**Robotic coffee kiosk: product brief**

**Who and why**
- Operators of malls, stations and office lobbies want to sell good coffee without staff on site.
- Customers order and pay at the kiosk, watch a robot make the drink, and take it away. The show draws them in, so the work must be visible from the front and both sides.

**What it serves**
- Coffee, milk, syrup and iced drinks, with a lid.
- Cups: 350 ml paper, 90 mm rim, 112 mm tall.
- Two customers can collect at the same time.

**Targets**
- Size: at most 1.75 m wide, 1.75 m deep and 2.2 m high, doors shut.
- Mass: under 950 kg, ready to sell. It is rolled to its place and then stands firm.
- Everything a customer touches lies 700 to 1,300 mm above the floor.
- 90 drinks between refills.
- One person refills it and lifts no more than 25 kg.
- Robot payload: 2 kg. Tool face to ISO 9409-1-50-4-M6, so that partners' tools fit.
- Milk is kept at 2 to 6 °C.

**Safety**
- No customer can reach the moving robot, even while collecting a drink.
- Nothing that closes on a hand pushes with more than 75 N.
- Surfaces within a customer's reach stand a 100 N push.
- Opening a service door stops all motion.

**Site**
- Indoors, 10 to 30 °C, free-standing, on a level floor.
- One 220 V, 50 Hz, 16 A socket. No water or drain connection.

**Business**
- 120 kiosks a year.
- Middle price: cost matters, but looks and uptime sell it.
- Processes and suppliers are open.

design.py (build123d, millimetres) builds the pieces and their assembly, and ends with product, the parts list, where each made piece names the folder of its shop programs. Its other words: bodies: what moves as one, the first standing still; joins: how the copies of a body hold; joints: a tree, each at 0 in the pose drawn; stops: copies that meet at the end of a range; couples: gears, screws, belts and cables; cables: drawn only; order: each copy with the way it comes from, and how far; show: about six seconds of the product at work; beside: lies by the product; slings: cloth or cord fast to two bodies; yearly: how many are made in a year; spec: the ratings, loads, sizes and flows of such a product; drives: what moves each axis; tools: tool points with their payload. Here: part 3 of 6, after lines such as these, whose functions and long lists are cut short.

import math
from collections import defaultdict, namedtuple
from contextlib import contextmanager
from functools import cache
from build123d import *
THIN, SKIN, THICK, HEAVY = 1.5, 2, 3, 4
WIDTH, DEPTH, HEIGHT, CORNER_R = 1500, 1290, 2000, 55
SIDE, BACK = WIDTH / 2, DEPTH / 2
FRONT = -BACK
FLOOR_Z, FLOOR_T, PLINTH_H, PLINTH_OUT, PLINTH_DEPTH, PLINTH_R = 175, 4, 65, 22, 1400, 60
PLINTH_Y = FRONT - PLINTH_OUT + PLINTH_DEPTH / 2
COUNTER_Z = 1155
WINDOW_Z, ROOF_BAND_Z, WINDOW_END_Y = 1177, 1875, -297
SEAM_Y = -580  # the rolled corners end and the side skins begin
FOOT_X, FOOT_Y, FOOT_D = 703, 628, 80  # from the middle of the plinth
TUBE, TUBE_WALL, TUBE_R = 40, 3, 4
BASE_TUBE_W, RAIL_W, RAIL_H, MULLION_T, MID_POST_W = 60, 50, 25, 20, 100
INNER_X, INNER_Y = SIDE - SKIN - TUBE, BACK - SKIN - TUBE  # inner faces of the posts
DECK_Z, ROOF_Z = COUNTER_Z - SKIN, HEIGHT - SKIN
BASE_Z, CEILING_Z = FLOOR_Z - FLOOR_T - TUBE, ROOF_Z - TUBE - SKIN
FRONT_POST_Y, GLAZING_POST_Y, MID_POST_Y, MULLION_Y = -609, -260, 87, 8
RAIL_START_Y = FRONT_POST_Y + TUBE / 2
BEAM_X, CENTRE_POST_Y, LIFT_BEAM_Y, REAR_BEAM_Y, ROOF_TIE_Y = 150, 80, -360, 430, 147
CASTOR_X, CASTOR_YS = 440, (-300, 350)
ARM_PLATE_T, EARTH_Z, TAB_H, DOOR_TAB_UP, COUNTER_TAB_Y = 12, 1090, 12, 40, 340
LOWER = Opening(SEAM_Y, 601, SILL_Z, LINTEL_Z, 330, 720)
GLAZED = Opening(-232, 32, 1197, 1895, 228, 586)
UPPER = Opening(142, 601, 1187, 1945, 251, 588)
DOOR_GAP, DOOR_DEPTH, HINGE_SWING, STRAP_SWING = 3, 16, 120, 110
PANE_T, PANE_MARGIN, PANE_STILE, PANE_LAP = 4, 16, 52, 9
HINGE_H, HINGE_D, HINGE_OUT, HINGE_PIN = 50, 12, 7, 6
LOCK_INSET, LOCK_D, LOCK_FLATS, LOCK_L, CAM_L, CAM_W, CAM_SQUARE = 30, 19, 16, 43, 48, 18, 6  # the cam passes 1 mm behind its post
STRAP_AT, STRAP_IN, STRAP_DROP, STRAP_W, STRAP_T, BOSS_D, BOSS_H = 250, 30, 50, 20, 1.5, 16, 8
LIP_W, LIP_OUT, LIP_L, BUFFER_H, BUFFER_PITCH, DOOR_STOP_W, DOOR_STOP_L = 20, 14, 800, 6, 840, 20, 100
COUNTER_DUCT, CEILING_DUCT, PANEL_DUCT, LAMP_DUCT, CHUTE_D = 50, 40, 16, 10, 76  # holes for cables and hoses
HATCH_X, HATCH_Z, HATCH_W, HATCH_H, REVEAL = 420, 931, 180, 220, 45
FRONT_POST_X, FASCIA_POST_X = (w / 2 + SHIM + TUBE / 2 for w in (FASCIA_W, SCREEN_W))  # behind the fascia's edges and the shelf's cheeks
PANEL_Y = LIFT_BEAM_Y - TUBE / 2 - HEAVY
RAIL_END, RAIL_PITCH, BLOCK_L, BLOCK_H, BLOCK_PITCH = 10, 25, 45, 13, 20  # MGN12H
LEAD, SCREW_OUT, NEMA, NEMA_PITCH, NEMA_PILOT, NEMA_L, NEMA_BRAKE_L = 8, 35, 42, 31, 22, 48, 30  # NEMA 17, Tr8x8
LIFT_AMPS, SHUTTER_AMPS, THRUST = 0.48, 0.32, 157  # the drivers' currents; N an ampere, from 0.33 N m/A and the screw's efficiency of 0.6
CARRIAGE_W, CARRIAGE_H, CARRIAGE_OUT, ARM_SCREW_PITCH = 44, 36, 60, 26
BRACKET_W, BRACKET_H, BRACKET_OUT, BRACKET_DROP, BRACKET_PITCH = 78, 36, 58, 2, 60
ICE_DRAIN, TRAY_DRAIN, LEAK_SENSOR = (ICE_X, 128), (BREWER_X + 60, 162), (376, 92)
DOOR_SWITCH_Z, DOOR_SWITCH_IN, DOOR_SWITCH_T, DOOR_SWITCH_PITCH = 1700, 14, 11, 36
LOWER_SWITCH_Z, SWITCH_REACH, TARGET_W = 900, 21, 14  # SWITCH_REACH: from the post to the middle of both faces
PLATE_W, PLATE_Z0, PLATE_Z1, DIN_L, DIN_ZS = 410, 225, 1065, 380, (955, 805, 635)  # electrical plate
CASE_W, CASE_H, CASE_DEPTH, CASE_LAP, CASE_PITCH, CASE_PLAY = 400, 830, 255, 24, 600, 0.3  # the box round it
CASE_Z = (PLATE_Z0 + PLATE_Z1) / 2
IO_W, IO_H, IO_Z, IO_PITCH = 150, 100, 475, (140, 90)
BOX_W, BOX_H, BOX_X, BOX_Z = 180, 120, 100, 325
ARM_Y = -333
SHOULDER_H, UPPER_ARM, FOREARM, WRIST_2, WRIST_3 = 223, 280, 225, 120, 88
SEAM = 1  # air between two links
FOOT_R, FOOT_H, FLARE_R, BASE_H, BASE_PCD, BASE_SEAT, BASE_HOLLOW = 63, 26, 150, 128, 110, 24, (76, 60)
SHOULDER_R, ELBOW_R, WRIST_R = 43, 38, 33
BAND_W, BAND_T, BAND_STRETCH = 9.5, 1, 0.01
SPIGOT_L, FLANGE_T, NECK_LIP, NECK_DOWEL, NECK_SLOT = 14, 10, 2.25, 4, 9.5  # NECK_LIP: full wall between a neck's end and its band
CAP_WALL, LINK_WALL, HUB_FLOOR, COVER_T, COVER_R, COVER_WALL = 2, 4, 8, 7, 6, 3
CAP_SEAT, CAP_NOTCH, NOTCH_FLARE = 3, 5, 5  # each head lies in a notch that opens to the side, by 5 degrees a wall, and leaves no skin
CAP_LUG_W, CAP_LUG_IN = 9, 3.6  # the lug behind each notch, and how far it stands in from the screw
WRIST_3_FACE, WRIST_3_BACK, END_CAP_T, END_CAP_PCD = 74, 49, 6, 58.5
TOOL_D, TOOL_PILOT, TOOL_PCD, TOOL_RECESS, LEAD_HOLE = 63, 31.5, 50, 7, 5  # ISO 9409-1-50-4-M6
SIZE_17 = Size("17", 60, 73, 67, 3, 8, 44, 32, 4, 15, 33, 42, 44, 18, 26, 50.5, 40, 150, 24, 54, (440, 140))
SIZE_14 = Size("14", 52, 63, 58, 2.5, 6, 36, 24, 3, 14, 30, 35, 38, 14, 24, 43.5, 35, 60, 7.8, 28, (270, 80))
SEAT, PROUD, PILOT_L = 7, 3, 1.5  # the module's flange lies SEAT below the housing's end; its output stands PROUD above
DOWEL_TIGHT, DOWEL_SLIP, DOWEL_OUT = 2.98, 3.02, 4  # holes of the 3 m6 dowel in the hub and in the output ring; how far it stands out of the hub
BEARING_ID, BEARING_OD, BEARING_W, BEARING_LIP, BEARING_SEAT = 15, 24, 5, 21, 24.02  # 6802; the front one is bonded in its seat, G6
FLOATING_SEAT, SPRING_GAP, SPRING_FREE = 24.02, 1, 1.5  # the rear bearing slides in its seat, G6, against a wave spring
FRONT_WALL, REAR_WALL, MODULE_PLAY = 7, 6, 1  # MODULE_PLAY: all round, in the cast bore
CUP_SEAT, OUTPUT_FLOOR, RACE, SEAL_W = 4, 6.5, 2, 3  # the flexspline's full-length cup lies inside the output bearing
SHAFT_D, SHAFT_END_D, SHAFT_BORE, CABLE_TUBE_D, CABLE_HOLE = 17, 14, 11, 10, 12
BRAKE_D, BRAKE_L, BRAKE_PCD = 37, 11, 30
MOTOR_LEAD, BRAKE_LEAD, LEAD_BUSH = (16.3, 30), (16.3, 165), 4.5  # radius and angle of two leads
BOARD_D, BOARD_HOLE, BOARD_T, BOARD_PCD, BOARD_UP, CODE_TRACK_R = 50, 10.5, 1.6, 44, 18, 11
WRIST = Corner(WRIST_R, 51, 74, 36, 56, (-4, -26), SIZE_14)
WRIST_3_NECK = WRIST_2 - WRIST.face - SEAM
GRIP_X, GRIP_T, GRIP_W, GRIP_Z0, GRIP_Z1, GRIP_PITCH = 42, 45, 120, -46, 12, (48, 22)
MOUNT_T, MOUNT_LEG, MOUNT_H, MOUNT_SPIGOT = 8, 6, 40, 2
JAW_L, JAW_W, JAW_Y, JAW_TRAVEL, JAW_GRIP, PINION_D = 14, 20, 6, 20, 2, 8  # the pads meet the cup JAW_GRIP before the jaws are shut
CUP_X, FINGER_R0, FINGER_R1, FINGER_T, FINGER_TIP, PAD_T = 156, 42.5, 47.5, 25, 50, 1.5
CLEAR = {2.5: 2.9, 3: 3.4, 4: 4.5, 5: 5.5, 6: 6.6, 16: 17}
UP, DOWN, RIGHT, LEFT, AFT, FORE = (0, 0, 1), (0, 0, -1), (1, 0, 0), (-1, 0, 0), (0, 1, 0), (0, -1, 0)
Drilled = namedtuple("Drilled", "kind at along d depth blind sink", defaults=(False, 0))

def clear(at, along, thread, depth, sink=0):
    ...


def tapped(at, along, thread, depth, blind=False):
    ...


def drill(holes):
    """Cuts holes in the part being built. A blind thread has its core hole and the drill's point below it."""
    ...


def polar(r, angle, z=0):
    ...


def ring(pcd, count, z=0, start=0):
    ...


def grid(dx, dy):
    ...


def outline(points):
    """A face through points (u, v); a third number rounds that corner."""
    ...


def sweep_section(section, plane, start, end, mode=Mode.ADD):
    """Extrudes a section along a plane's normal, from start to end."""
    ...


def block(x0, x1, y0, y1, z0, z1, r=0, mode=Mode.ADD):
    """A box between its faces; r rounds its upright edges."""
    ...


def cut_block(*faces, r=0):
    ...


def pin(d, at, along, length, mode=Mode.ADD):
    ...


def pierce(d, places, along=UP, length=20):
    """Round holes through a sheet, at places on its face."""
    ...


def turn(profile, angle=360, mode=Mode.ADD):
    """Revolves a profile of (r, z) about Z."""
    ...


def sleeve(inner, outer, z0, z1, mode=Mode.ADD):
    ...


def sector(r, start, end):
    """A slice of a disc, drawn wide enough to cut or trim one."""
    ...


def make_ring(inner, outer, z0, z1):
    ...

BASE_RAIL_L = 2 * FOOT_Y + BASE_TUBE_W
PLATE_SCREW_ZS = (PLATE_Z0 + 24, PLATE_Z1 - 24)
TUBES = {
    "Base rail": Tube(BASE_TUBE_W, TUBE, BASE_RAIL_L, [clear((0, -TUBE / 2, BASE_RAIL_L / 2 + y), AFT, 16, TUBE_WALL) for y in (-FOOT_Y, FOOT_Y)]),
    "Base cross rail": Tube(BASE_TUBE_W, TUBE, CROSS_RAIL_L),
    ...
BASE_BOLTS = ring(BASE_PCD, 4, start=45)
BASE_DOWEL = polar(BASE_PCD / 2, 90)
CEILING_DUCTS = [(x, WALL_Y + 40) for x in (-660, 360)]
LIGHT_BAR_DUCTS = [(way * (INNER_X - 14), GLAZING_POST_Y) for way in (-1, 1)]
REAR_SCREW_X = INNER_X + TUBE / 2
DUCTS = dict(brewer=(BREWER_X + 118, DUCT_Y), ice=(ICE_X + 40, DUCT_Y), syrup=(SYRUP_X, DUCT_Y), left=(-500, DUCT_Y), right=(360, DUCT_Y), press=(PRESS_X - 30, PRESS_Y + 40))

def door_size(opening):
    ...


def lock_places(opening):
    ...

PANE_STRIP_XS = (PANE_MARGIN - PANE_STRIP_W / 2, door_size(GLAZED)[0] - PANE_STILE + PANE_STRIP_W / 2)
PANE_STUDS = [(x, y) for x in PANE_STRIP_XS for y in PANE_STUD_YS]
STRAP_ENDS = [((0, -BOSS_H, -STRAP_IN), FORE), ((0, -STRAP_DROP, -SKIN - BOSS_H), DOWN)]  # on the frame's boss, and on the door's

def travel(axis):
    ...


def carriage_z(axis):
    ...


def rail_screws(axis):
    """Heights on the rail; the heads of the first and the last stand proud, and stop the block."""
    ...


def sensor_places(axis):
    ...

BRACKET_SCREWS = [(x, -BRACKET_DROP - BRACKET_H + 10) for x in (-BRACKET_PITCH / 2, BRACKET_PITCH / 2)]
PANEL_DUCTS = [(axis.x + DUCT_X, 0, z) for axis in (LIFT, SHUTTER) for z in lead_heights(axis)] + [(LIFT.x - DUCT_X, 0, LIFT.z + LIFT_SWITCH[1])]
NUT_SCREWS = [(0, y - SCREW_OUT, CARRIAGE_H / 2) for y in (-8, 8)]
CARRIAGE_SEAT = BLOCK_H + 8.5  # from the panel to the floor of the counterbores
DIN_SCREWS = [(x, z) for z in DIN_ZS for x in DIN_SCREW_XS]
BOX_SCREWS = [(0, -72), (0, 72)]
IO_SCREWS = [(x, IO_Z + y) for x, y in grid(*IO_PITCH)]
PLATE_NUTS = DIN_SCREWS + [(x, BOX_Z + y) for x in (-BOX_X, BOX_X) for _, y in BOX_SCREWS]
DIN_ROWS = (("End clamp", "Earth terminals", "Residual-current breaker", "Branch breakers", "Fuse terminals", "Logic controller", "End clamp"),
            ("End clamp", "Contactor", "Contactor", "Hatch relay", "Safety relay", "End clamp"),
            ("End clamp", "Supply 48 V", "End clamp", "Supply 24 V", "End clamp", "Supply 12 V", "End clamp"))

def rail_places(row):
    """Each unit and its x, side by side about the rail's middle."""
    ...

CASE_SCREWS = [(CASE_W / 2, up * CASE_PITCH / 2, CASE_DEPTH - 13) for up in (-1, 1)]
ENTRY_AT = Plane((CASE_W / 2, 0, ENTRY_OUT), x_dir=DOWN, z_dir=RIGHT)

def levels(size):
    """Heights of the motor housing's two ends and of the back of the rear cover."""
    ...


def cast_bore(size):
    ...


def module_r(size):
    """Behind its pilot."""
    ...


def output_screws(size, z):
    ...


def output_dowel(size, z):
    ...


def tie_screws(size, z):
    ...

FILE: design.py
def make_flexspline(size):
    """The standard long cup, 29.5, 26.5 or 23.5 mm, on which the gear's torques are rated."""
    r, top, low = size.teeth / 2, -OUTPUT_FLOOR - 0.5, 2.5 - size.spline
    with BuildPart() as cup:
        turn([(6, -CUP_SEAT), (9.4, -CUP_SEAT), (9.4, top), (r, top, 1), (r, low), (r - 0.8, low), (r - 0.8, top - 0.8), (6, top - 0.8)])
    return cup.part


def make_wave_generator(size):
    r, low = size.teeth / 2 - 0.85, 2.5 - size.spline
    with BuildPart() as cam:
        turn([(SHAFT_END_D / 2, low), (r - 5, low), (r - 5, low + 1), (r - 1.5, low + 1), (r - 1.5, low), (r, low), (r, low + 6),
              (r - 1.5, low + 6), (r - 1.5, low + 5), (9.5, low + 5), (9.5, low + 6 + SEAL_W), (SHAFT_END_D / 2, low + 6 + SEAL_W)])
    return cam.part


def motor_housing(size):
    top, rear, _ = levels(size)
    r, pilot, bore, floor = module_r(size), size.teeth / 2 + 1.98, size.stator / 2 + 0.02, top - FRONT_WALL
    seat = BEARING_SEAT / 2
    return [(bore + 0.3, rear), (r - 0.3, rear), (r, rear + 0.3), (r, top - 0.3), (r - 0.3, top), (pilot, top), (pilot, top + PILOT_L - 0.4), (pilot - 0.4, top + PILOT_L), (BEARING_LIP / 2, top + PILOT_L),
            (BEARING_LIP / 2, floor + BEARING_W), (seat, floor + BEARING_W), (seat, floor + 0.4), (seat + 0.4, floor), (bore, floor), (bore, rear + 0.3)]


def motor_housing_holes(size):
    top, rear, _ = levels(size)
    return [clear(p, DOWN, size.screw, top - rear) for p in tie_screws(size, top)]


def make_motor_housing(size):
    with BuildPart() as housing:
        turn(motor_housing(size))
        drill(motor_housing_holes(size))
    return housing.part


def rear_cover(size):
    _, rear, back = levels(size)
    r, pilot, face, seat = module_r(size), size.stator / 2, rear + PILOT_L, FLOATING_SEAT / 2
    return [(BEARING_LIP / 2, back), (r - 0.3, back), (r, back + 0.3), (r, rear - 0.3), (r - 0.3, rear), (pilot, rear), (pilot, face - 0.4), (pilot - 0.4, face),
            (seat + 0.4, face), (seat, face - 0.4), (seat, face - BEARING_W - SPRING_GAP), (BEARING_LIP / 2, face - BEARING_W - SPRING_GAP)]


def rear_cover_holes(size):
    back, through = levels(size)[2], REAR_WALL + PILOT_L
    return [*(clear(p, UP, size.screw, through) for p in tie_screws(size, back)),
            *(tapped(p, UP, 2.5, through) for p in ring(BOARD_PCD, 3, back) + ring(BRAKE_PCD, 2, back, 90)),
            Drilled("plain", polar(*MOTOR_LEAD, back), UP, LEAD_BUSH, through)]


def make_rear_cover(size):
    with BuildPart() as cover:
        turn(rear_cover(size))
        drill(rear_cover_holes(size))
    return cover.part


def rotor_shaft(size):
    top, rear, back = levels(size)
    bore, end, seat, r = SHAFT_BORE / 2, SHAFT_END_D / 2 + 0.01, BEARING_ID / 2 + 0.005, SHAFT_D / 2
    tail, nose, drive = back - BRAKE_L - 2.5, top + 8.5, SHAFT_END_D / 2 + 0.015  # 0.03 tight in the wave generator: it holds ten times the motor's peak
    return [(bore, tail), (end - 0.4, tail), (end, tail + 0.4), (end, back - 1), (seat, back - 0.5), (seat, rear + PILOT_L), (r, rear + PILOT_L),
            (r, top - FRONT_WALL), (seat, top - FRONT_WALL), (seat, top + 2), (drive, top + 2.5), (drive, nose - 0.4), (drive - 0.4, nose), (bore, nose)]


def make_rotor_shaft(size):
    with BuildPart() as shaft:
        turn(rotor_shaft(size))
    return shaft.part


def cable_tube_ends(size):
    return levels(size)[2] - BOARD_UP + 2, PROUD - 1


def make_cable_tube(size):
    """Turns with the output: it shields the wires from the rotor, and carries the output encoder."""
    return make_ring(CABLE_TUBE_D - 2, CABLE_TUBE_D, *cable_tube_ends(size))


def make_stator(size):
    """Its bore lets the front bearing pass, as the rotor shaft goes in."""
    top = -size.spline - FRONT_WALL
    bore, r, low = size.rotor / 2 + 0.5, size.stator / 2, top - size.stack
    with BuildPart() as stator:
        turn([(bore + 1, top), (r - 1, top), (r - 1, top - 3), (r, top - 3), (r, low + 3), (r - 1, low + 3), (r - 1, low), (bore + 1, low), (bore + 1, low + 3), (bore, low + 3), (bore, top - 3), (bore + 1, top - 3)])
    return stator.part


def make_rotor(size):
    top = -size.spline - FRONT_WALL
    return make_ring(SHAFT_D + 0.04, size.rotor, top - size.stack + 2, top - 2)


# Brake and encoders are drawn from the back of the rear cover, the board from its own face.
def make_brake_body():
    with BuildPart() as brake:
        turn([(9.5, 0), (BRAKE_D / 2, 0), (BRAKE_D / 2, -BRAKE_L), (9.5, -BRAKE_L), (9.5, -9.05), (12.6, -9.05), (12.6, -6.95), (9.5, -6.95)])
        pierce(CLEAR[2.5], ring(BRAKE_PCD, 2, start=90), UP, 30)
        pierce(6, [polar(*MOTOR_LEAD)], UP, 30)
    return brake.part


def make_brake_disc():
    """The friction disc floats on a splined hub; the two are drawn as one."""
    with BuildPart() as disc:
        sleeve(SHAFT_END_D, 18.5, -BRAKE_L, -1)
        sleeve(SHAFT_END_D, 25, -9, -7)
    return disc.part


def make_motor_encoder():
    """A reflective code wheel on an aluminium hub: it has no field, and is blind to that of the output's magnet."""
    bore = SHAFT_END_D / 2 + 0.04
    with BuildPart() as wheel:
        turn([(bore, -BRAKE_L), (9, -BRAKE_L), (9, -BRAKE_L - 0.5), (12, -BRAKE_L - 0.5), (12, 2 - BOARD_UP), (9.5, 2 - BOARD_UP), (9.5, -BRAKE_L - 2.5), (bore, -BRAKE_L - 2.5)])
    return wheel.part


def make_driver_board():
    with BuildPart() as board:
        sleeve(BOARD_HOLE, BOARD_D, 0, BOARD_T)
        pierce(2.7, ring(BOARD_PCD, 3))
    return board.part


# ================================================================ links
def module_seat(size):
    """The room that is bored in a housing for its module: rebate, lead-in and pilot."""
    lip, r = size.flange / 2 + 0.2, size.body / 2
    return [(0, 0), (lip, 0), (lip, -SEAT), (r + 0.5, -SEAT), (r, -SEAT - 0.5), (r, -size.bearing - 1), (0, -size.bearing - 1)]


def moved(holes, frame):
    return [h._replace(at=tuple((frame * Pos(h.at)).position), along=tuple((frame * Pos(h.along)).position - frame.position)) for h in holes]


def seat_holes(size, frame):
    return moved([tapped(p, DOWN, size.screw, 6, True) for p in ring(size.pcd, size.bolts, -SEAT, 30)], frame)


def bore_out(profile, frame):
    add(frame * Solid.revolve(Plane.XZ * outline(profile), 360, Axis.Z), mode=Mode.SUBTRACT)


def hub_holes(size, face):
    """Holes of a piece that is screwed to a module's output, up to its face."""
    return [*(clear(p, UP, size.out_screw, face - PROUD) for p in output_screws(size, PROUD)), Drilled("ream", output_dowel(size, PROUD), UP, DOWEL_TIGHT, face - PROUD)]


def hub_recess(size):
    """Inside of a hub, in the module's z: its pilot on the output ring."""
    r = size.out_d / 2 + 0.02
    return [(CABLE_HOLE / 2, PROUD), (r, PROUD), (r, SEAM + 0.4), (r + 0.4, SEAM)]


FLARE_TOP = FOOT_H + math.sqrt(FLARE_R**2 - (FLARE_R + SHOULDER_R - FOOT_R) ** 2)
BASE_MODULE = Pos(0, 0, BASE_H)
BASE_HOLES = [*(Drilled("flat", p, DOWN, 16, 62 - BASE_SEAT) for p in ring(BASE_PCD + 5, 4, 62, 45)), *(clear(p, UP, 6, BASE_SEAT) for p in BASE_BOLTS),
              Drilled("ream", BASE_DOWEL, UP, 6.02, 10, True), *seat_holes(SIZE_17, BASE_MODULE)]


def make_arm_base():
    hollow, bore = BASE_HOLLOW[0] / 2, SIZE_17.body / 2
    with BuildPart() as base:
        with BuildSketch(Plane.XZ):
            with BuildLine():
                Polyline((FOOT_R, FOOT_H), (FOOT_R, 0.5), (FOOT_R - 0.5, 0), (hollow, 0), (hollow, BASE_HOLLOW[1]), (bore, BASE_HOLLOW[1]), (bore, BASE_H), (SHOULDER_R, BASE_H), (SHOULDER_R, FLARE_TOP))
                RadiusArc((SHOULDER_R, FLARE_TOP), (FOOT_R, FOOT_H), -FLARE_R)
            make_face()
        revolve(axis=Axis.Z)
        bore_out(module_seat(SIZE_17), BASE_MODULE)
        drill(BASE_HOLES)
    return base.part


BAND_Z = SEAM + NECK_LIP
NECK_SCREW_Z = BAND_Z + BAND_W / 2


def neck_screws(r):
    """Places and inward directions of the screws under a seam band, in the z of the module below."""
    return [(polar(r, 30 + 60 * k, NECK_SCREW_Z), polar(-1, 30 + 60 * k)) for k in range(6)]


def output_flange(size, spigot):
    r, top, well, floor = spigot / 2 - 0.02, SEAM + SPIGOT_L, size.out_pcd / 2 + 5, SEAM + FLANGE_T
    return [*hub_recess(size), (r - 0.3, SEAM), (r, SEAM + 0.3), (r, top - 0.5), (r - 0.5, top), (well, top), (well, floor), (CABLE_HOLE / 2, floor)]


def output_flange_holes(size, spigot):
    dowel = Drilled("ream", (spigot / 2, 0, NECK_SCREW_Z), LEFT, NECK_DOWEL, 5, True)
    return [*hub_holes(size, SEAM + FLANGE_T), *(tapped(p, way, 3, 5.5, True) for p, way in neck_screws(spigot / 2)), dowel]


def make_output_flange(size, spigot):
    """Screwed to a module's output."""
    with BuildPart() as disc:
        turn(output_flange(size, spigot))
        drill(output_flange_holes(size, spigot))
    return disc.part


def neck_holes(r, spigot, frame):
    face = r - BAND_T - 0.2
    return moved([clear(p, way, 3, face - spigot / 2 + 0.5, 6.8) for p, way in neck_screws(face)], frame)


def finish_neck(r, spigot, frame):
    """Faces a neck, bores it for the flange below, and cuts the groove for its band and the slot for the flange's dowel."""
    bore_out([(0, SEAM - 5), (r + 1, SEAM - 5), (r + 1, SEAM), (spigot / 2 + 0.4, SEAM), (spigot / 2, SEAM + 0.4), (spigot / 2, SEAM + SPIGOT_L), (0, SEAM + SPIGOT_L)], frame)
    bore_out([(r - BAND_T, BAND_Z), (r + 1, BAND_Z), (r + 1, BAND_Z + BAND_W), (r - BAND_T, BAND_Z + BAND_W)], frame)
    add(frame * Solid.make_box(r - spigot / 2 + 2, NECK_DOWEL + 0.02, NECK_SLOT + SEAM, Plane((spigot / 2 - 1, -NECK_DOWEL / 2 - 0.01, 0))), mode=Mode.SUBTRACT)
    drill(neck_holes(r, spigot, frame))


def make_band(r):
    """Stretched into a neck's groove, it hides the screws and the dowel."""
    return make_ring(2 * (r - BAND_T) * (1 - BAND_STRETCH), 2 * r, BAND_Z, BAND_Z + BAND_W)


def corner_frames(corner):
    """Where the module below and the housing's own module lie, from the crossing of the two axes."""
    return Pos(0, 0, -corner.neck - SEAM), Pos(0, corner.face, 0) * Rot(-90, 0, 0)


def cap_screws(corner):
    x = (corner.r + cast_bore(corner.size) / 2) / 2
    return [(way * x, 0, z) for way in (-1, 1) for z in corner.screws]


def cap_holes(corner):
    return [tapped(p, AFT, 2.5, 6, True) for p in cap_screws(corner)]


def corner_blank(corner):
    """Two tubes mitred at a right angle, open at the outer corner, where the cap lies."""
    r, bore, far = corner.r, cast_bore(corner.size), 200
    mitre = Plane((0, 0, 0), z_dir=(0, 1, 1))
    with BuildPart() as blank:
        for way, length, keep in ((DOWN, corner.neck, Keep.BOTTOM), (AFT, corner.face, Keep.TOP)):
            plane = Plane(Vector(way) * -(r + 1), x_dir=(0, 0, 1) if way == AFT else (0, -1, 0), z_dir=way)
            add(Solid.make_cylinder(r, length + r + 1, plane).cut(Solid.make_cylinder(bore / 2, far, plane)).split(mitre, keep))
        cut_block(-far, far, -far, 0, -corner.cap, far)
    return blank.part


def make_corner_housing(corner):
    below, own = corner_frames(corner)
    with BuildPart() as housing:
        add(corner_blank(corner))
        finish_neck(corner.r, corner.spigot, below)
        bore_out(module_seat(corner.size), own)
        drill(seat_holes(corner.size, own) + cap_holes(corner))
    return housing.part


def make_corner_cap(corner):
    r, foot = corner.r, 0.3 - corner.cap
    with BuildPart() as cap:
        with BuildSketch(Plane.XZ):
            with BuildLine():
                Polyline((0, r), (0, foot), (r, foot), (r, 0))
                RadiusArc((r, 0), (0, r), -r)
            make_face()
        revolve(axis=Axis.Z, revolution_arc=-180)
        inner = r - CAP_WALL
        room = Solid.revolve(Plane.XZ * outline([(0, foot), (inner, foot), (inner, inner, inner), (0, inner)]), 360, Axis.Z)
        lugs = [Solid.make_box(r, r, CAP_LUG_W, Plane((x - CAP_LUG_IN if x > 0 else x + CAP_LUG_IN - r, -r, z - CAP_LUG_W / 2))) for x, _, z in cap_screws(corner)]
        add(room.cut(*lugs), mode=Mode.SUBTRACT)
        pierce(CLEAR[2.5], cap_screws(corner), AFT, 10)
        apex = CAP_NOTCH / 2 / math.sin(math.radians(NOTCH_FLARE))
        half = (apex + CAP_NOTCH) * math.tan(math.radians(NOTCH_FLARE))
        for x, _, z in cap_screws(corner):
            way = math.copysign(1, x)
            notch = outline([(x - way * apex, z, CAP_NOTCH / 2), (x + way * CAP_NOTCH, z - half), (x + way * CAP_NOTCH, z + half)])
            sweep_section(notch, Plane.XZ, CAP_SEAT, r, Mode.SUBTRACT)
    return cap.part


# A flat link lies along x from its hub, below the face that its cover closes.
LINK_CLOCK = 90  # turns a module so that its bus socket faces along the link


def link_frames(link):
    """Where the module that turns the link, and the module in its barrel, lie."""
    return Pos(0, 0, -link.hub - SEAM), Pos(link.length, 0, -link.barrel) * Rot(180, 0, 0)


def beam(link, wall=0):
    """The link between its ends: D-shaped sections that taper, and sweep down into the barrel."""
    rows = []
    for k, depth in enumerate(link.depths):
        part = k / (len(link.depths) - 1)
        half, low = link.r0 + (link.r1 - link.r0) * part - 0.5 - wall, wall * (1 + 0.4 * part**4) - depth
        r, x = min(0.42 * depth, 26) - wall, link.length * part
        rows.append((Plane.YZ.offset(x) * outline([(-half, wall), (-half, low, r), (half, low, r), (half, wall)])).outer_wire())
    return Solid.make_loft(rows)


def cover_screws(link):
    return [(x, 0, 0) for x in link.screws]


def link_holes(link):
    below, own = link_frames(link)
    return [*moved(hub_holes(link.hub_size, SEAM + HUB_FLOOR), below), *seat_holes(link.size, own * Rot(0, 0, LINK_CLOCK)), *(tapped(p, DOWN, 3, 7, True) for p in cover_screws(link))]


def link_room(link):
    """What the core forms: hub, channel and barrel, less the bosses for the cover's screws."""
    channel = beam(link, LINK_WALL) & Solid.make_box(link.length - 0.55 * link.r1, 200, 200, Plane((0, -100, -100)))
    r, floor = link.r0 - LINK_WALL, HUB_FLOOR - link.hub
    hub = Solid.revolve(Plane.XZ * outline([(0, floor), (r, floor, 2), (r, LINK_WALL), (0, LINK_WALL)]), 360, Axis.Z)
    bore, wide, seat = cast_bore(link.size) / 2, link.r1 - LINK_WALL - 1, link.size.bearing + 2 - link.barrel
    section = [(0, -link.barrel - LINK_WALL), (bore, -link.barrel - LINK_WALL), (bore, seat), (wide, seat + 12), (wide, LINK_WALL), (0, LINK_WALL)]
    barrel = Pos(link.length, 0) * Solid.revolve(Plane.XZ * outline(section), 360, Axis.Z)
    return channel.fuse(hub, barrel).cut(*(Solid.make_cylinder(4, 100, Plane(p, z_dir=DOWN)) for p in cover_screws(link)))


def link_body(link):
    return beam(link).fuse(Solid.make_cylinder(link.r0, link.hub, Plane((0, 0, -link.hub))), Solid.make_cylinder(link.r1, link.barrel, Plane((link.length, 0, -link.barrel))))


def make_link(link):
    below, own = link_frames(link)
    with BuildPart() as arm:
        add(link_body(link))
        add(link_room(link), mode=Mode.SUBTRACT)
        bore_out([(0, SEAM), (0, SEAM + HUB_FLOOR), (CABLE_HOLE / 2, SEAM + HUB_FLOOR), *hub_recess(link.hub_size)], below)
        bore_out(module_seat(link.size), own)
        drill(link_holes(link))
    return arm.part


def cover_plan(link, inset=0):
    """Two circles and their tangents."""
    r0, r1 = link.r0 - inset, link.r1 - inset
    angle = math.degrees(math.acos((r0 - r1) / link.length))
    a, b = (Vector(polar(r0, way * angle)) for way in (1, -1))
    c, d = (Vector(polar(r1, way * angle)) + (link.length, 0) for way in (-1, 1))
    return Face(Wire([Edge.make_three_point_arc(a, (-r0, 0), b), Edge.make_line(b, c), Edge.make_three_point_arc(c, (link.length + r1, 0), d), Edge.make_line(d, a)]))


COVER_RIM, COVER_BOSS = 6, 12


def cover_holes(link):
    return [clear((x, 0, COVER_T), DOWN, 3, COVER_T, 6.8) for x in link.screws]


def make_link_cover(link):
    with BuildPart() as cover:
        sweep_section(cover_plan(link), Plane.XY, 0, COVER_T)
        fillet(cover.edges().group_by(Axis.Z)[-1], COVER_R)
        sweep_section(cover_plan(link, COVER_RIM), Plane.XY, 0, COVER_T - COVER_WALL, Mode.SUBTRACT)
        for p in cover_screws(link):
            pin(COVER_BOSS, p, UP, COVER_T - COVER_WALL)
        drill(cover_holes(link))
    return cover.part


WRIST_3_BELOW, WRIST_3_MODULE = Pos(0, -WRIST_3_NECK - SEAM, 0) * Rot(-90, 0, 0), Pos(0, 0, WRIST_3_FACE)
END_CAP_HOLES = [tapped(p, UP, 2.5, 6, True) for p in ring(END_CAP_PCD, 3, -WRIST_3_BACK, 90)]
WRIST_3_NECK_BORE = 48


def wrist_3_body():
    barrel = Solid.make_cylinder(WRIST_R, WRIST_3_BACK + WRIST_3_FACE, Plane((0, 0, -WRIST_3_BACK), x_dir=AFT))
    collar = Solid.make_cylinder(WRIST_R, NECK_LIP + BAND_W - 1, Plane((0, -WRIST_3_NECK, 0), z_dir=AFT))
    return barrel.fuse(Solid.make_cylinder(WRIST_R - BAND_T, WRIST_3_NECK, Plane((0, 0, 0), z_dir=FORE)), collar)


def make_wrist_3():
    with BuildPart() as housing:
        add(wrist_3_body())
        pierce(cast_bore(SIZE_14), [(0, 0, 0)], UP, 200)
        pin(WRIST_3_NECK_BORE, (0, 0, 0), FORE, 60, Mode.SUBTRACT)
        finish_neck(WRIST_R, WRIST.spigot, WRIST_3_BELOW)
        bore_out(module_seat(SIZE_14), WRIST_3_MODULE)
        drill(seat_holes(SIZE_14, WRIST_3_MODULE) + END_CAP_HOLES)
    return housing.part

def make_end_cap():
    r = cast_bore(SIZE_14) / 2 - 0.3
    with BuildPart() as cap:
        turn([(0, END_CAP_T), (WRIST_R, END_CAP_T, 2), (WRIST_R, 0), (r, 0), (r, -2.5), (r - 0.5, -3), (r - CAP_WALL, -3), (r - CAP_WALL, END_CAP_T - CAP_WALL), (0, END_CAP_T - CAP_WALL)])
        pierce(CLEAR[2.5], ring(END_CAP_PCD, 3, start=30))
        pierce(5, ring(END_CAP_PCD, 3, END_CAP_T, 30), UP, 6)
    return cap.part


TOOL_FACE = WRIST_3 - WRIST_3_FACE
TOOL_FLOOR = TOOL_FACE - TOOL_RECESS
TOOL_FLANGE = [*hub_recess(SIZE_14), (TOOL_D / 2 - 0.3, SEAM), (TOOL_D / 2, SEAM + 0.3), (TOOL_D / 2, TOOL_FACE - 0.5), (TOOL_D / 2 - 0.5, TOOL_FACE), (TOOL_PILOT / 2 + 0.4, TOOL_FACE),
               (TOOL_PILOT / 2, TOOL_FACE - 0.4), (TOOL_PILOT / 2, TOOL_FLOOR), (CABLE_HOLE / 2, TOOL_FLOOR)]
TOOL_SCREWS, TOOL_DOWEL = ring(TOOL_PCD, 4, start=45), polar(TOOL_PCD / 2, 0)
LEAD_Z = TOOL_FLOOR + 3
TOOL_HOLES = [*hub_holes(SIZE_14, TOOL_FLOOR), *(tapped((x, y, TOOL_FACE), DOWN, 6, TOOL_FACE - SEAM) for x, y, _ in TOOL_SCREWS),
              Drilled("ream", (*TOOL_DOWEL[:2], TOOL_FACE), DOWN, 6, 7, True), Drilled("plain", (0, TOOL_D / 2, LEAD_Z), FORE, LEAD_HOLE, (TOOL_D - TOOL_PILOT) / 2 + 1)]


def make_tool_flange():
    with BuildPart() as disc:
        turn(TOOL_FLANGE)
        drill(TOOL_HOLES)
    return disc.part


def make_tool_socket():
    with BuildPart() as socket:
        turn([(0, -10), (LEAD_HOLE / 2 - 0.03, -10), (LEAD_HOLE / 2 - 0.03, 0), (3.5, 0), (3.5, 10), (0, 10)])
    return socket.part


# ================================================================ gripper
GRIP_SCREWS = [(GRIP_X, y, z - 20) for y, z in grid(*GRIP_PITCH)]
GRIP_THREADS = [tapped(p, RIGHT, 4, 9) for p in GRIP_SCREWS]
MOUNT_HOLES = [*(clear((x, y, 0), UP, 6, MOUNT_T) for x, y, _ in TOOL_SCREWS), Drilled("ream", TOOL_DOWEL, UP, 6.02, MOUNT_T), *(clear(p, LEFT, 4, MOUNT_LEG) for p in GRIP_SCREWS)]
JAW_X = GRIP_X + GRIP_T
RACK_Z, RACK_END = GRIP_Z1 - 10, JAW_Y + JAW_W + JAW_TRAVEL
GRIP_SOCKET = (GRIP_X + 18, GRIP_W / 2, GRIP_Z0 + 14)
FINGER_SCREWS = [(JAW_X + JAW_L / 2, JAW_Y + y) for y in (5.5, JAW_W - 5.5)]


def mount_plan():
    r = TOOL_D / 2
    return outline([(-r, -r, r), (GRIP_X, -r), (GRIP_X, r), (-r, r, r)])


def make_gripper_mount():
    r = TOOL_D / 2
    with BuildPart() as mount:
        sweep_section(mount_plan(), Plane.XY, 0, MOUNT_T)
        block(GRIP_X - MOUNT_LEG, GRIP_X, -r, r, -MOUNT_H, 0)
        sleeve(0, TOOL_PILOT - 0.05, -MOUNT_SPIGOT, 0)
        drill(MOUNT_HOLES)
    return mount.part


def make_gripper_body():
    with BuildPart() as body:
        block(GRIP_X, JAW_X, -GRIP_W / 2, GRIP_W / 2, GRIP_Z0, GRIP_Z1, 3)
        for way in (-1, 1):
            ends = sorted((way * JAW_Y, way * RACK_END))
            cut_block(JAW_X - 4, JAW_X, *ends, RACK_Z - 4.05, RACK_Z + 4.05)
            cut_block(JAW_X - 9.05, JAW_X - 3.95, *ends, RACK_Z - 7.05, RACK_Z + 7.05)
        cut_block(JAW_X - 17.05, JAW_X - 8.95, -RACK_END, RACK_END, RACK_Z - 7.05, RACK_Z + 7.05)
        pin(4.1, (JAW_X - 17, 0, RACK_Z), LEFT, 4, Mode.SUBTRACT)
        pin(14.1, (JAW_X - 20, 0, RACK_Z), LEFT, 12.1, Mode.SUBTRACT)
        pin(9, GRIP_SOCKET, AFT, 4)  # keyed M8 socket
        for y in (-54, -44, 44, 54):  # sunk heads of the cover's screws
            pin(6, (JAW_X, y, RACK_Z - 11), LEFT, 2, Mode.SUBTRACT)
            pin(4.5, (JAW_X - 0.3, y, RACK_Z - 11), LEFT, 2)
        drill(GRIP_THREADS)
    return body.part


def jaw_threads(way):
    return [tapped((x, way * y, GRIP_Z1), DOWN, 4, 8) for x, y in FINGER_SCREWS]


def make_jaw(way):
    ends = sorted((way * JAW_Y, way * (JAW_Y + JAW_W)))
    with BuildPart() as jaw:
        block(JAW_X + 0.05, JAW_X + JAW_L, *ends, GRIP_Z1 - 20, GRIP_Z1)
        block(JAW_X - 4, JAW_X + 0.05, *ends, RACK_Z - 4, RACK_Z + 4)
        block(JAW_X - 9, JAW_X - 4, *ends, RACK_Z - 7, RACK_Z + 7)
        rack = sorted((way * (JAW_Y + JAW_W), -way * (JAW_TRAVEL + 4))), sorted((RACK_Z + way * (PINION_D / 2 + 0.1), RACK_Z + way * 7))
        block(JAW_X - 17, JAW_X - 9, *rack[0], *rack[1])
        drill(jaw_threads(way))
    return jaw.part


def make_gripper_pinion():
    """The gripper motor's rotor and the pinion between the two racks.."""
    with BuildPart() as pinion:
        turn([(0, 9.1), (PINION_D / 2, 9.1), (PINION_D / 2, 17), (2, 17), (2, 20.05), (7, 20.05), (7, 32.05), (0, 32.05)])
    return pinion.part


FINGER_HOLES = [clear((x, y, FINGER_T / 2), DOWN, 4, FINGER_T) for x, y in FINGER_SCREWS]


def make_finger():
    """Half round: a 90 mm cup hangs on it by the rim, and is then clamped. Turned over, it serves the other jaw."""
    with BuildPart() as finger:
        with BuildSketch() as plan:
            with Locations((CUP_X, -JAW_GRIP)):
                Circle(FINGER_R1)
                add(sector(FINGER_R1, FINGER_TIP, 180), mode=Mode.INTERSECT)
            add(outline([(JAW_X + 1, JAW_Y, 2), (CUP_X - 20, JAW_Y), (CUP_X - 20, JAW_Y + JAW_W), (JAW_X + 1, JAW_Y + JAW_W, 2)]))
            with Locations((CUP_X, -JAW_GRIP)):
                Circle(FINGER_R0, mode=Mode.SUBTRACT)
            with Locations((CUP_X, 0)):
                Rectangle(4 * FINGER_R1, 2 * JAW_Y, mode=Mode.SUBTRACT)
            fillet(plan.vertices().sort_by_distance((CUP_X - 38, JAW_Y + JAW_W))[0], 8)
        extrude(amount=FINGER_T / 2, both=True)
        drill(FINGER_HOLES)
    return finger.part


def make_finger_pad():
    with BuildPart() as pad:
        sleeve(2 * (FINGER_R0 - PAD_T), 2 * FINGER_R0, -FINGER_T / 2, FINGER_T / 2)
        sweep_section(sector(FINGER_R1, FINGER_TIP + 5, 165), Plane.XY, -FINGER_T, FINGER_T, Mode.INTERSECT)
    return pad.part


# ================================================================ putting it together
PLACES, BODIES, BONDS = (defaultdict(list) for _ in range(3))
JOINS, JOINTS, STOPS, COUPLES, DRIVES, SLINGS, CABLES = ([] for _ in range(7))
BENCHES = [[]]  # the order of assembly; a group that is built aside has a list of its own


def rounded(v):
    return [round(c, 4) for c in v]


def point(frame, p=(0, 0, 0)):
    return rounded((frame * Pos(*p)).position)


def heading(frame, v=UP):
    return rounded((frame * Pos(*v)).position - frame.position)


def facing(origin, x_dir, z_dir):
    return Plane(origin, x_dir=x_dir, z_dir=z_dir).location


def put(piece, at, body="frame", **joins):
    """Places a copy and returns its name; joins are given as weld=[copies], glue=[copies] and so on."""
    PLACES[piece].append(at)
    copy = f"{piece}-{len(PLACES[piece])}"
    BODIES[body].append(copy)
    JOINS.extend([copy, other, how] for how, others in joins.items() for other in others)
    return copy


def step(copies, way=None, distance=0, then=(), **how):
    """One step of the assembly: the way out of its place, and any further moves to the open."""
    if then:
        how["path"] = [[c * distance for c in way], *map(list, then)]
    elif way:
        how.update({"from": list(way), "travel": distance})
    BENCHES[-1].append({"put": list(copies), **how})
    return copies


def fit(piece, at, way=None, distance=0, body="frame", then=(), **joins):
    return step([put(piece, at, body, **joins)], way, distance, then)[0]


@contextmanager
def aside(name, way=None, distance=0, **how):
    BENCHES.append([])
    yield
    steps = BENCHES.pop()
    BENCHES[-1].append({"group": name, "steps": steps})
    step([f"@{name}"], way, distance, **how)


def screw_in(piece, frame, places, along, body="frame", out=0, then=()):
    """Screws that bear on places and point along one way."""
    back = tuple(-c for c in along)
    return step([put(piece, frame * Plane(Vector(*p), z_dir=back).location, body) for p in places], heading(frame, back), out or int(piece.rpartition("x")[2]) + 4, then)


def line_holes(sheet, hole, places, way, then=()):
    step([put(f"Grommet {hole}", Plane(p, z_dir=way).location, press=[sheet]) for p in places], way, 10, then)


def earth_tab(bond, host, at, way, across, body="frame"):
    """One end of a bonding lead; the tab stands out along its way."""
    BONDS[bond].append((body, facing(at, across, way)))
    fit("Earth tab", facing(at, across, way), way, 60, body, weld=[host])


def hinge(name, on, frame, limits=None, **more):
    JOINTS.append({"name": name, "type": "hinge", "on": on, "moves": name, "at": point(frame), "axis": heading(frame), **({"range": limits} if limits else {}), **more})


def slide(name, on, frame, along, limits):
    JOINTS.append({"name": name, "type": "slide", "on": on, "moves": name, "at": point(frame), "axis": heading(frame, along), "range": limits})


WORLD = Location()
OUT_FRONT, OUT_BACK = (0, -DEPTH, 0), (0, DEPTH, 0)
HANDS = {-1: "left", 1: "right"}


def along_x(name, y, z, x0=None):
    return facing((-TUBES[name].length / 2 if x0 is None else x0, y, z), AFT, RIGHT)


def along_y(x, y1, z):
    return facing((x, y1, z), RIGHT, FORE)


def build_frame():
    """MIG-welded tube frame, with the skins stitch-welded to it; the whole is powder coated."""
    z = BASE_Z + TUBE / 2
    rails = step([put("Base rail", along_y(side * FOOT_X, PLINTH_Y + BASE_RAIL_L / 2, z)) for side in HANDS])
    cross = step([put("Base cross rail", along_x("Base cross rail", y, z), weld=rails) for y in (PLINTH_Y - FOOT_Y, CENTRE_POST_Y, PLINTH_Y + FOOT_Y)], UP, 50)
    wheels = step([put("Castor rail", along_x("Castor rail", y, z), weld=rails) for y in CASTOR_YS], UP, 50)
    feet_at = [(side * FOOT_X, PLINTH_Y + y, rail) for side, rail in zip(HANDS, rails) for y in (-FOOT_Y, FOOT_Y)]
    castors_at = [(x, y, rail) for y, rail in zip(CASTOR_YS, wheels) for x in (-CASTOR_X, CASTOR_X)]
    step([put("Weld nut", Pos(x, y, BASE_Z - 13), weld=[rail]) for x, y, rail in feet_at + castors_at], DOWN, 20)
    floor = fit("Floor", Pos(0, PLINTH_Y, FLOOR_Z), UP, 20, weld=rails + cross + wheels)
    skirt = fit("Plinth skirt", Pos(0, PLINTH_Y, FLOOR_Z - PLINTH_H), DOWN, 55, weld=[floor])
    fit("Plinth skirt", Pos(0, PLINTH_Y, FLOOR_Z - PLINTH_H) * Rot(0, 0, 180), DOWN, 55, weld=[floor, skirt])

    inward = {side: Rot(0, 0, -90 * side) for side in HANDS}
    front = {s: fit("Front post", Pos(s * FRONT_POST_X, FRONT_POST_Y, FLOOR_Z) * inward[s], UP, 20, weld=[floor]) for s in HANDS}
    props = [fit("Fascia post", Pos(s * FASCIA_POST_X, FRONT_POST_Y, FLOOR_Z) * inward[s], UP, 20, weld=[floor]) for s in HANDS]
    rear = {s: fit("Rear post", Pos(s * REAR_SCREW_X, INNER_Y + TUBE / 2, FLOOR_Z) * Rot(0, 0, 180), UP, 20, weld=[floor]) for s in HANDS}
    centre = {s: fit("Centre post", Pos(s * BEAM_X, CENTRE_POST_Y, FLOOR_Z), UP, 20, weld=[floor]) for s in HANDS}
    mullion = {s: fit("Mullion", Pos(s * (INNER_X + MULLION_T / 2), MULLION_Y, FLOOR_Z) * Rot(0, 0, 90), UP, 20, weld=[floor]) for s in HANDS}
    z = DECK_Z - RAIL_H / 2
    side_rail = {s: fit("Side rail", along_y(s * (SIDE - SKIN - RAIL_W / 2), INNER_Y, z), (s, 0, 0), 60, weld=[front[s], rear[s], mullion[s]]) for s in HANDS}
    front_rail = fit("Front rail", along_x("Front rail", FRONT + SKIN + RAIL_W / 2, z), UP, 30, weld=[*front.values(), *props])
    z = DECK_Z - TUBE / 2
    rear_rail = fit("Cross rail", along_x("Cross rail", INNER_Y + TUBE / 2, z), AFT, 50, weld=rear.values())
    long_beam = {s: fit("Long beam", along_y(s * BEAM_X, INNER_Y, z), UP, 50, weld=[front_rail, rear_rail, centre[s]]) for s in HANDS}
    panels = {}
    for s in HANDS:
        x0 = BEAM_X + TUBE / 2 if s > 0 else RAIL_W + SKIN - SIDE
        beams = step([put("Short beam", along_x("Short beam", y, z, x0), weld=[long_beam[s], side_rail[s]]) for y in (LIFT_BEAM_Y, CENTRE_POST_Y, REAR_BEAM_Y)], UP, 50)
        panels[s] = fit("Delivery panel", Pos(s * HATCH_X, PANEL_Y, 0), FORE, 50, weld=[floor, beams[0]])
    fit("Arm plate", Pos(0, ARM_Y, DECK_Z), UP, 20, weld=long_beam.values())
    first = {s: fit("Glazing post", Pos(s * REAR_SCREW_X, GLAZING_POST_Y, DECK_Z) * inward[s], UP, 20, weld=[side_rail[s]]) for s in HANDS}
    mid = {s: fit("Mid post", Pos(s * REAR_SCREW_X, MID_POST_Y, DECK_Z) * inward[s], UP, 20, weld=[side_rail[s]]) for s in HANDS}
    z = ROOF_Z - TUBE / 2
    roof_rail = {s: fit("Roof rail", along_y(s * REAR_SCREW_X, INNER_Y, z), UP, 50, weld=[first[s], mid[s], rear[s]]) for s in HANDS}
    ties = step([put("Cross rail", along_x("Cross rail", y, z), weld=ends.values()) for y, ends in ((RAIL_START_Y + TUBE / 2, roof_rail), (ROOF_TIE_Y, roof_rail), (INNER_Y + TUBE / 2, rear))], UP, 50)
    ceiling = fit("Ceiling", Pos(0, 0, CEILING_Z), DOWN, 20, weld=ties[:2])

    skins = {s: fit("Side skin", facing((SIDE - SKIN if s > 0 else -SIDE, 0, 0), AFT, RIGHT), (s, 0, 0), 40, weld=[floor, rear[s], mid[s], first[s], side_rail[s], roof_rail[s]]) for s in HANDS}
    ribs = step([put("Corner rib", Pos(0, 0, point(at)[2]) * Rot(0, 90 - 90 * s, 0), weld=[front[s]]) for s in HANDS for at in hinge_places(s, LOWER, SEAM_Y, 1)], FORE, 70)
    apron = fit("Front skin", WORLD, FORE, 80, weld=[floor, front_rail, *ribs, *skins.values()])
    band = fit("Roof band", Pos(0, 0, ROOF_BAND_Z), FORE, 80, weld=skins.values())
    fit("Roof", Pos(0, 0, ROOF_Z), UP, 20, weld=[band, *skins.values(), *ties])
    seats = {}
    for side, name, opening, y, way in DOORS:
        door, at, inside = f"{HANDS[side]} {name.lower()}", door_place(side, opening, y, way), (-side, 0, 0)
        step([put("Frame leaf", p, weld=[apron if y < SEAM_Y + 10 else skins[side]]) for p in hinge_places(side, opening, y, way)], (side, 0, 0), 20)
        earth_tab(door, skins[side], (side * (SIDE - SKIN), y + way * 45, opening.z0 - 14), inside, UP)
        seats[door] = mullion[side]
        if opening is not LOWER:
            post_face = abs(y - MID_POST_Y) - MID_POST_W / 2
            seats[door] = fit("Door stop", at * Pos(post_face - DOOR_STOP_W, 0, -DOOR_DEPTH - BUFFER_H), inside, 60, weld=[mid[side]])
        if opening is not GLAZED:
            fit("Weld boss", boss_places(at, opening)[0], DOWN, 60, weld=[(side_rail if opening is LOWER else roof_rail)[side]])
    earth_tab("counter", long_beam[-1], (-BEAM_X, COUNTER_TAB_Y, DECK_Z - TUBE), DOWN, RIGHT)
    earth_tab("fascia", front[-1], (-FRONT_POST_X, RAIL_START_Y, 450), AFT, RIGHT)
    earth_tab("box", floor, (-100, -300, FLOOR_Z), UP, RIGHT)
    for name, z in REAR_PANELS.items():
        earth_tab(name, rear[-1], (5 - REAR_SCREW_X, INNER_Y, z - 60), FORE, RIGHT)

    step([put("Castor", Pos(x, y, BASE_Z - 13)) for x, y, _ in castors_at], DOWN, 30)
    for k, (x, y, _) in enumerate(feet_at):
        with aside(f"foot {k + 1}", DOWN, 35):
            step([put("Levelling foot", Pos(x, y, 0)), put("Foot pad", Pos(x, y, 0))])
            fit("Lock nut M16", Pos(x, y, BASE_Z - 21), UP, 45)
    with aside("counter", UP, 50, then=[OUT_FRONT]):
        counter = fit("Counter", Pos(0, 0, COUNTER_Z), glue=[front_rail, rear_rail, *side_rail.values(), *long_beam.values()])
        earth_tab("counter", counter, (-BEAM_X - 100, COUNTER_TAB_Y, DECK_Z), DOWN, RIGHT)
        line_holes(counter, COUNTER_DUCT, [(*p, DECK_Z) for p in DUCTS.values()], DOWN)
        step([put("Drain", Pos(*p, COUNTER_Z), weld=[counter]) for p in (ICE_DRAIN, TRAY_DRAIN)], UP, 30)
    for hole, places in ((CEILING_DUCT, CEILING_DUCTS), (LAMP_DUCT, LIGHT_BAR_DUCTS)):
        line_holes(ceiling, hole, [(*p, CEILING_Z) for p in places], DOWN, [(0, 0, -120), OUT_FRONT])
    for s, panel in panels.items():
        line_holes(panel, PANEL_DUCT, [(s * HATCH_X + x, PANEL_Y, z) for x, _, z in PANEL_DUCTS], FORE)
    return dict(floor=floor, counter=counter, ceiling=ceiling, seats=seats, window=[apron, band, *skins.values()])


# side, piece, opening, the y of the hinged edge, and the way that the door runs from it
DOORS = [(side, *door) for side in HANDS for door in (("Lower front door", LOWER, LOWER.y0 + DOOR_GAP, 1), ("Lower rear door", LOWER, LOWER.y1 - DOOR_GAP, -1),
                                                      ("Glazed door", GLAZED, GLAZED.y0 + DOOR_GAP, 1), ("Upper door", UPPER, UPPER.y1 - DOOR_GAP, -1))]
REAR_PANELS = {"Lower rear panel": 880, "Upper rear panel": 1730}  # with the heights of their earth tabs


def door_place(side, opening, y, way):
    return facing((side * SIDE, y, (opening.z0 + opening.z1) / 2), (0, way, 0), (side, 0, 0))


def hinge_places(side, opening, y, way):
    return [facing((side * (SIDE + HINGE_OUT), y - way * DOOR_GAP / 2, (opening.z0 + opening.z1) / 2 + k * opening.hinges), (0, way, 0), (0, 0, -way * side)) for k in (-1, 0, 1)]


def switch_place(side, opening):
    """On the post that a door locks to."""
    if opening is LOWER:
        return Pos(side * (INNER_X + MULLION_T / 2), MULLION_Y + TUBE / 2, LOWER_SWITCH_Z) * Rot(0, 0, 180)
    way = 1 if opening is UPPER else -1
    return Pos(side * (INNER_X + DOOR_SWITCH_IN), MID_POST_Y + way * MID_POST_W / 2, DOOR_SWITCH_Z) * Rot(0, 0, 90 + 90 * way)


def strap_place(door, opening):
    x, y, _ = point(door, (STRAP_AT, 0, 0))
    return facing((x, y, DECK_Z - RAIL_H if opening is LOWER else ROOF_Z - TUBE), Vector(UP).cross(Vector(heading(door))), heading(door))


def boss_places(door, opening):
    return [strap_place(door, opening) * Plane(p, z_dir=way).location for p, way in STRAP_ENDS]


def fit_check_strap(at, body):
    """Ends a wide door's swing before its hinges do."""
    way_in = [heading(at, (0, 0, -50)), (0, 0, -100), OUT_BACK]
    SLINGS.append([fit("Check strap", at, heading(at, DOWN), 50, then=way_in[1:]), "frame", body])
    for (p, way), on in zip(STRAP_ENDS, ("frame", body)):
        screw_in("Button screw M5x8", at, [Vector(p) + Vector(way) * STRAP_T], tuple(-Vector(way)), on, then=[(0, 30, 0), *way_in])


def hang_doors(frame):
    """Rubber buffers take a push on a shut door. A lower front door has no lock or switch: the rear one shuts over its lip."""
    for k, (side, name, opening, y, way) in enumerate(DOORS):
        body, out, inside, width = f"{HANDS[side]} {name.lower()}", (side, 0, 0), (-side, 0, 0), door_size(opening)[0]
        at, knuckles = door_place(side, opening, y, way), hinge_places(side, opening, y, way)
        locks = {} if name == "Lower front door" else {f"{body} lock {n + 1}": at * Pos(p) for n, p in enumerate(lock_places(opening))}
        if name != "Lower rear door":
            heights = (-BUFFER_PITCH / 2, BUFFER_PITCH / 2) if opening is LOWER else (0,)
            stop, *_ = step([put("Door buffer", at * Pos(width - 3, z, -DOOR_DEPTH - BUFFER_H) * Rot(180, 0, 0), glue=[frame["seats"][body]]) for z in heights], out, 30)
        barrels = {}
        with aside(body, out, 60, turn={"at": point(knuckles[1]), "axis": heading(knuckles[1]), "angle": 90}):
            door = fit(name, at, body=body)
            leaves = step([put("Door leaf", p, body, weld=[door]) for p in knuckles], out, 20)
            earth_tab(body, door, (side * (SIDE - DOOR_DEPTH + 5.5), y + way * SKIN, opening.z0 + DOOR_TAB_UP), (0, way, 0), out, body)
            if opening is not GLAZED:
                fit("Weld boss", boss_places(at, opening)[1], inside, 20, body, weld=[door])
            if not locks:
                lip = fit("Door lip", at * Pos(width + LIP_OUT - LIP_W, 0, -DOOR_DEPTH), inside, 10, body, weld=[door])
            if opening is GLAZED:
                step([put("Pane stud", at * Pos(*p) * Rot(180, 0, 0), body, press=[door]) for p in PANE_STUDS], out, 20)
                fit("Door pane", at, inside, 30, body)
                step([put("Pane strip", at * Pos(x, 0, -SKIN - PANE_T), body) for x in PANE_STRIP_XS], inside, 20)
                step([put("Nut M3", at * Pos(*p, -SKIN - PANE_T - THICK) * Rot(180, 0, 30), body) for p in PANE_STUDS], inside, 20)
            for lock, p in locks.items():
                barrels[lock] = step([put("Lock barrel", p, body), put("Lock plug", p, lock)], out, 55)
                fit("Lock nut M19", p * Pos(0, 0, -SKIN - 4), inside, 50, body)
            if locks:
                _, target_y, target_z = point(switch_place(side, opening), (0, -SWITCH_REACH, 0))
                fit("Switch target", facing((side * (SIDE - SKIN), target_y, target_z), AFT, inside), inside, 20, body, glue=[door])
        step([put("Hinge pin", Pos(*point(p)) * Pos(0, 0, -HINGE_H / 2), press=[f"Frame leaf-{3 * k + n + 1}"]) for n, p in enumerate(knuckles)], UP, 55)

        rear_door = f"{HANDS[side]} lower rear door"
        first = {lock: 90 for lock in locks} or {f"{rear_door} lock 1": 90, f"{rear_door} lock 2": 90, rear_door: 90}
        hinge(body, "frame", knuckles[1], [0, HINGE_SWING if opening is GLAZED else STRAP_SWING], holds_by="hand", after=first)
        STOPS.append({"joint": body, "at": 0, "between": [door, lip if body == rear_door else stop]})
        if opening is GLAZED:
            STOPS.append({"joint": body, "at": HINGE_SWING, "between": [leaves[1], f"Frame leaf-{3 * k + 2}"]})
        else:
            fit_check_strap(strap_place(at, opening), body)
        for lock, p in locks.items():
            way_in = [(-side * 60, 0, 0), OUT_FRONT] if opening is GLAZED else ()
            fit("Lock cam", p * Pos(0, 0, -LOCK_L - 0.1), inside, 10, lock, way_in)
            screw_in("Button screw M4x8", p, [(0, 0, -LOCK_L - 0.1 - HEAVY)], UP, lock, then=way_in)
            hinge(lock, body, p, [0, 90], holds_by=barrels[lock])
            STOPS.extend({"joint": lock, "at": angle, "between": barrels[lock]} for angle in (0, 90))


PLATE = facing((0, CENTRE_POST_Y - TUBE / 2, 0), RIGHT, FORE)
PLATE_FACE = PLATE * Pos(0, 0, THICK)
CASE_HALVES = {side: PLATE * Pos(0, CASE_Z) * Rot(0, 0, 90 - 90 * side) for side in HANDS}
EARTH_LUG = PLATE * Pos(-BEAM_X, EARTH_Z, 0.6) * Rot(0, 0, 90)
ARM_SOCKET = Pos(0, ARM_Y, DECK_Z - ARM_PLATE_T)


def fit_electrics():
    with aside("electrics", FORE, 760):
        plate = fit("Electrical plate", PLATE)
        walls = []
        for side, half in CASE_HALVES.items():
            walls.append(fit("Electrical box wall", half, FORE, CASE_DEPTH + 10, weld=[plate, *walls]))
        for (side, half), wall in zip(CASE_HALVES.items(), walls):
            step([put("Clinch nut M4", half * Pos(x - THIN, y, z) * Rot(0, -90, 0), press=[wall]) for x, y, z in CASE_SCREWS], (-side, 0, 0), 10)
            fit("Cable entry", half * ENTRY_AT.location, (side, 0, 0), 10, press=[wall])
        step([put("Clinch nut M4", PLATE * Pos(*p) * Rot(180, 0, 0), press=[plate]) for p in PLATE_NUTS], AFT, 10)
        rails = step([put("Mounting rail", PLATE_FACE * Pos(0, z)) for z in DIN_ZS], FORE, 20)
        screw_in("Button screw M4x8", PLATE_FACE, [(x, z, 1) for x, z in DIN_SCREWS], DOWN)
        for row, z, rail in zip(DIN_ROWS, DIN_ZS, rails):
            for name, x in rail_places(row):
                fit(name, PLATE_FACE * Pos(x, z), FORE, 20, snap=[rail])
        step([put("Arm controller", PLATE_FACE * Pos(-BOX_X, BOX_Z)), put("Computer", PLATE_FACE * Pos(BOX_X, BOX_Z))], FORE, 20)
        screw_in("Button screw M4x8", PLATE_FACE, [(x, BOX_Z + y, 2) for x in (-BOX_X, BOX_X) for _, y in BOX_SCREWS], DOWN)
        step([put("Spacer M3", PLATE_FACE * Pos(x, z)) for x, z in IO_SCREWS], FORE, 10)
        fit("Delivery board", PLATE_FACE * Pos(0, IO_Z, 10), FORE, 20)
        screw_in("Screw M3x6", PLATE_FACE, [(x, z, 10 + BOARD_T) for x, z in IO_SCREWS], DOWN)
    screw_in("Button screw M5x8", PLATE, [(x, z, THICK) for x in (-BEAM_X, BEAM_X) for z in PLATE_SCREW_ZS], DOWN)
    fit("Toothed washer", EARTH_LUG * Pos(0, 0, -0.6), FORE, 20)
    fit("Earth lug", EARTH_LUG, FORE, 20)
    screw_in("Button screw M5x8", EARTH_LUG, [(0, 0, 1)], DOWN)
    with aside("box lid", FORE, 520):
        at = CASE_HALVES[1] * Pos(0, 0, CASE_DEPTH + THIN)
        earth_tab("box", fit("Electrical box lid", at), point(at, (0, 30 - CASE_H / 2, 0)), FORE, RIGHT)
    for half in CASE_HALVES.values():
        screw_in("Button screw M4x8", half * Pos(CASE_PLAY + THIN, 0, 0), CASE_SCREWS, LEFT)
    fit("Arm socket", ARM_SOCKET, DOWN, 70, then=[OUT_FRONT])
    fit("Lock nut M22", ARM_SOCKET * Pos(0, 0, ARM_PLATE_T), UP, 40, then=[OUT_FRONT])


PAST_POST = [(0, -100, 0), (TUBE, 0, 0), OUT_FRONT]


def fit_axis(side, axis, kind, rated, amps, down=0):
    """A profile rail, a carriage and a stepper with its lead screw; down is how far the carriage rests below the top of its stroke.

    The driver's current sets the force at which it stalls. Whenever the axis stands, its brake (0.3 N m) holds it against 235 N and more.
    """
    body, x = f"{HANDS[side]} {kind.lower()}", side * HATCH_X + axis.x
    foot, car = Pos(x, PANEL_Y, axis.z), Pos(x, PANEL_Y, carriage_z(axis) - down)
    ends = [down - travel(axis), down]
    motor = foot * Pos(0, -SCREW_OUT, -BRACKET_DROP - THICK)
    _, slider = step([put(f"{kind} rail", foot), put(f"{kind} block", car, body)], FORE, 30, PAST_POST)
    low, *inner, high = rail_screws(axis)
    screw_in("Screw M3x8", foot, [(0, -3.5, z) for z in inner], AFT)
    stops = screw_in("Screw M3x12", foot, [(0, -8, z) for z in (low, high)], AFT)
    with aside(f"{body} drive", FORE, 30, then=PAST_POST):
        case, screw = step([put(f"{kind} motor", motor), put(f"{kind} screw", motor, f"{body} screw")])
        fit("Motor bracket", foot, UP, axis.length + 50)
        screw_in("Screw M3x6", motor, [(x, y, THICK) for x, y in grid(NEMA_PITCH, NEMA_PITCH)], DOWN)
        fit("Carriage", car, UP, down + 70, body)
        nut = fit(f"{kind} nut", car * Pos(0, -SCREW_OUT, CARRIAGE_H / 2) * Rot(180, 0, 0), UP, down + 50, body)
        screw_in("Screw M3x10", car * Pos(0, 0, 3.5), NUT_SCREWS, DOWN, body)
    screw_in("Screw M4x8", foot, [(x, -THICK, z) for x, z in BRACKET_SCREWS], AFT, then=PAST_POST)
    screw_in("Screw M3x12", car, [(x, -CARRIAGE_SEAT, z) for x, z in grid(BLOCK_PITCH, BLOCK_PITCH)], AFT, body, then=PAST_POST)
    step([put("End sensor", foot * Pos(x, 0, z)) for x, z in sensor_places(axis)], FORE, 30)
    screw_in("Screw M3x12", foot, [(x, -7, z) for x, z in sensor_places(axis)], AFT)
    slide(body, "frame", car, UP, ends)
    hinge(f"{body} screw", "frame", motor)
    STOPS.extend({"joint": body, "at": at, "between": [slider, stop]} for at, stop in zip(ends, stops))
    COUPLES.append({"follows": f"{body} screw", "drive": body, "ratio": -360 / LEAD, "between": [screw, nut], "unit": True})
    DRIVES.append({"joint": body, "by": [case, screw], "rated": rated, "peak": round(THRUST * amps), "speed": 100, "brake": True})
    return body, car
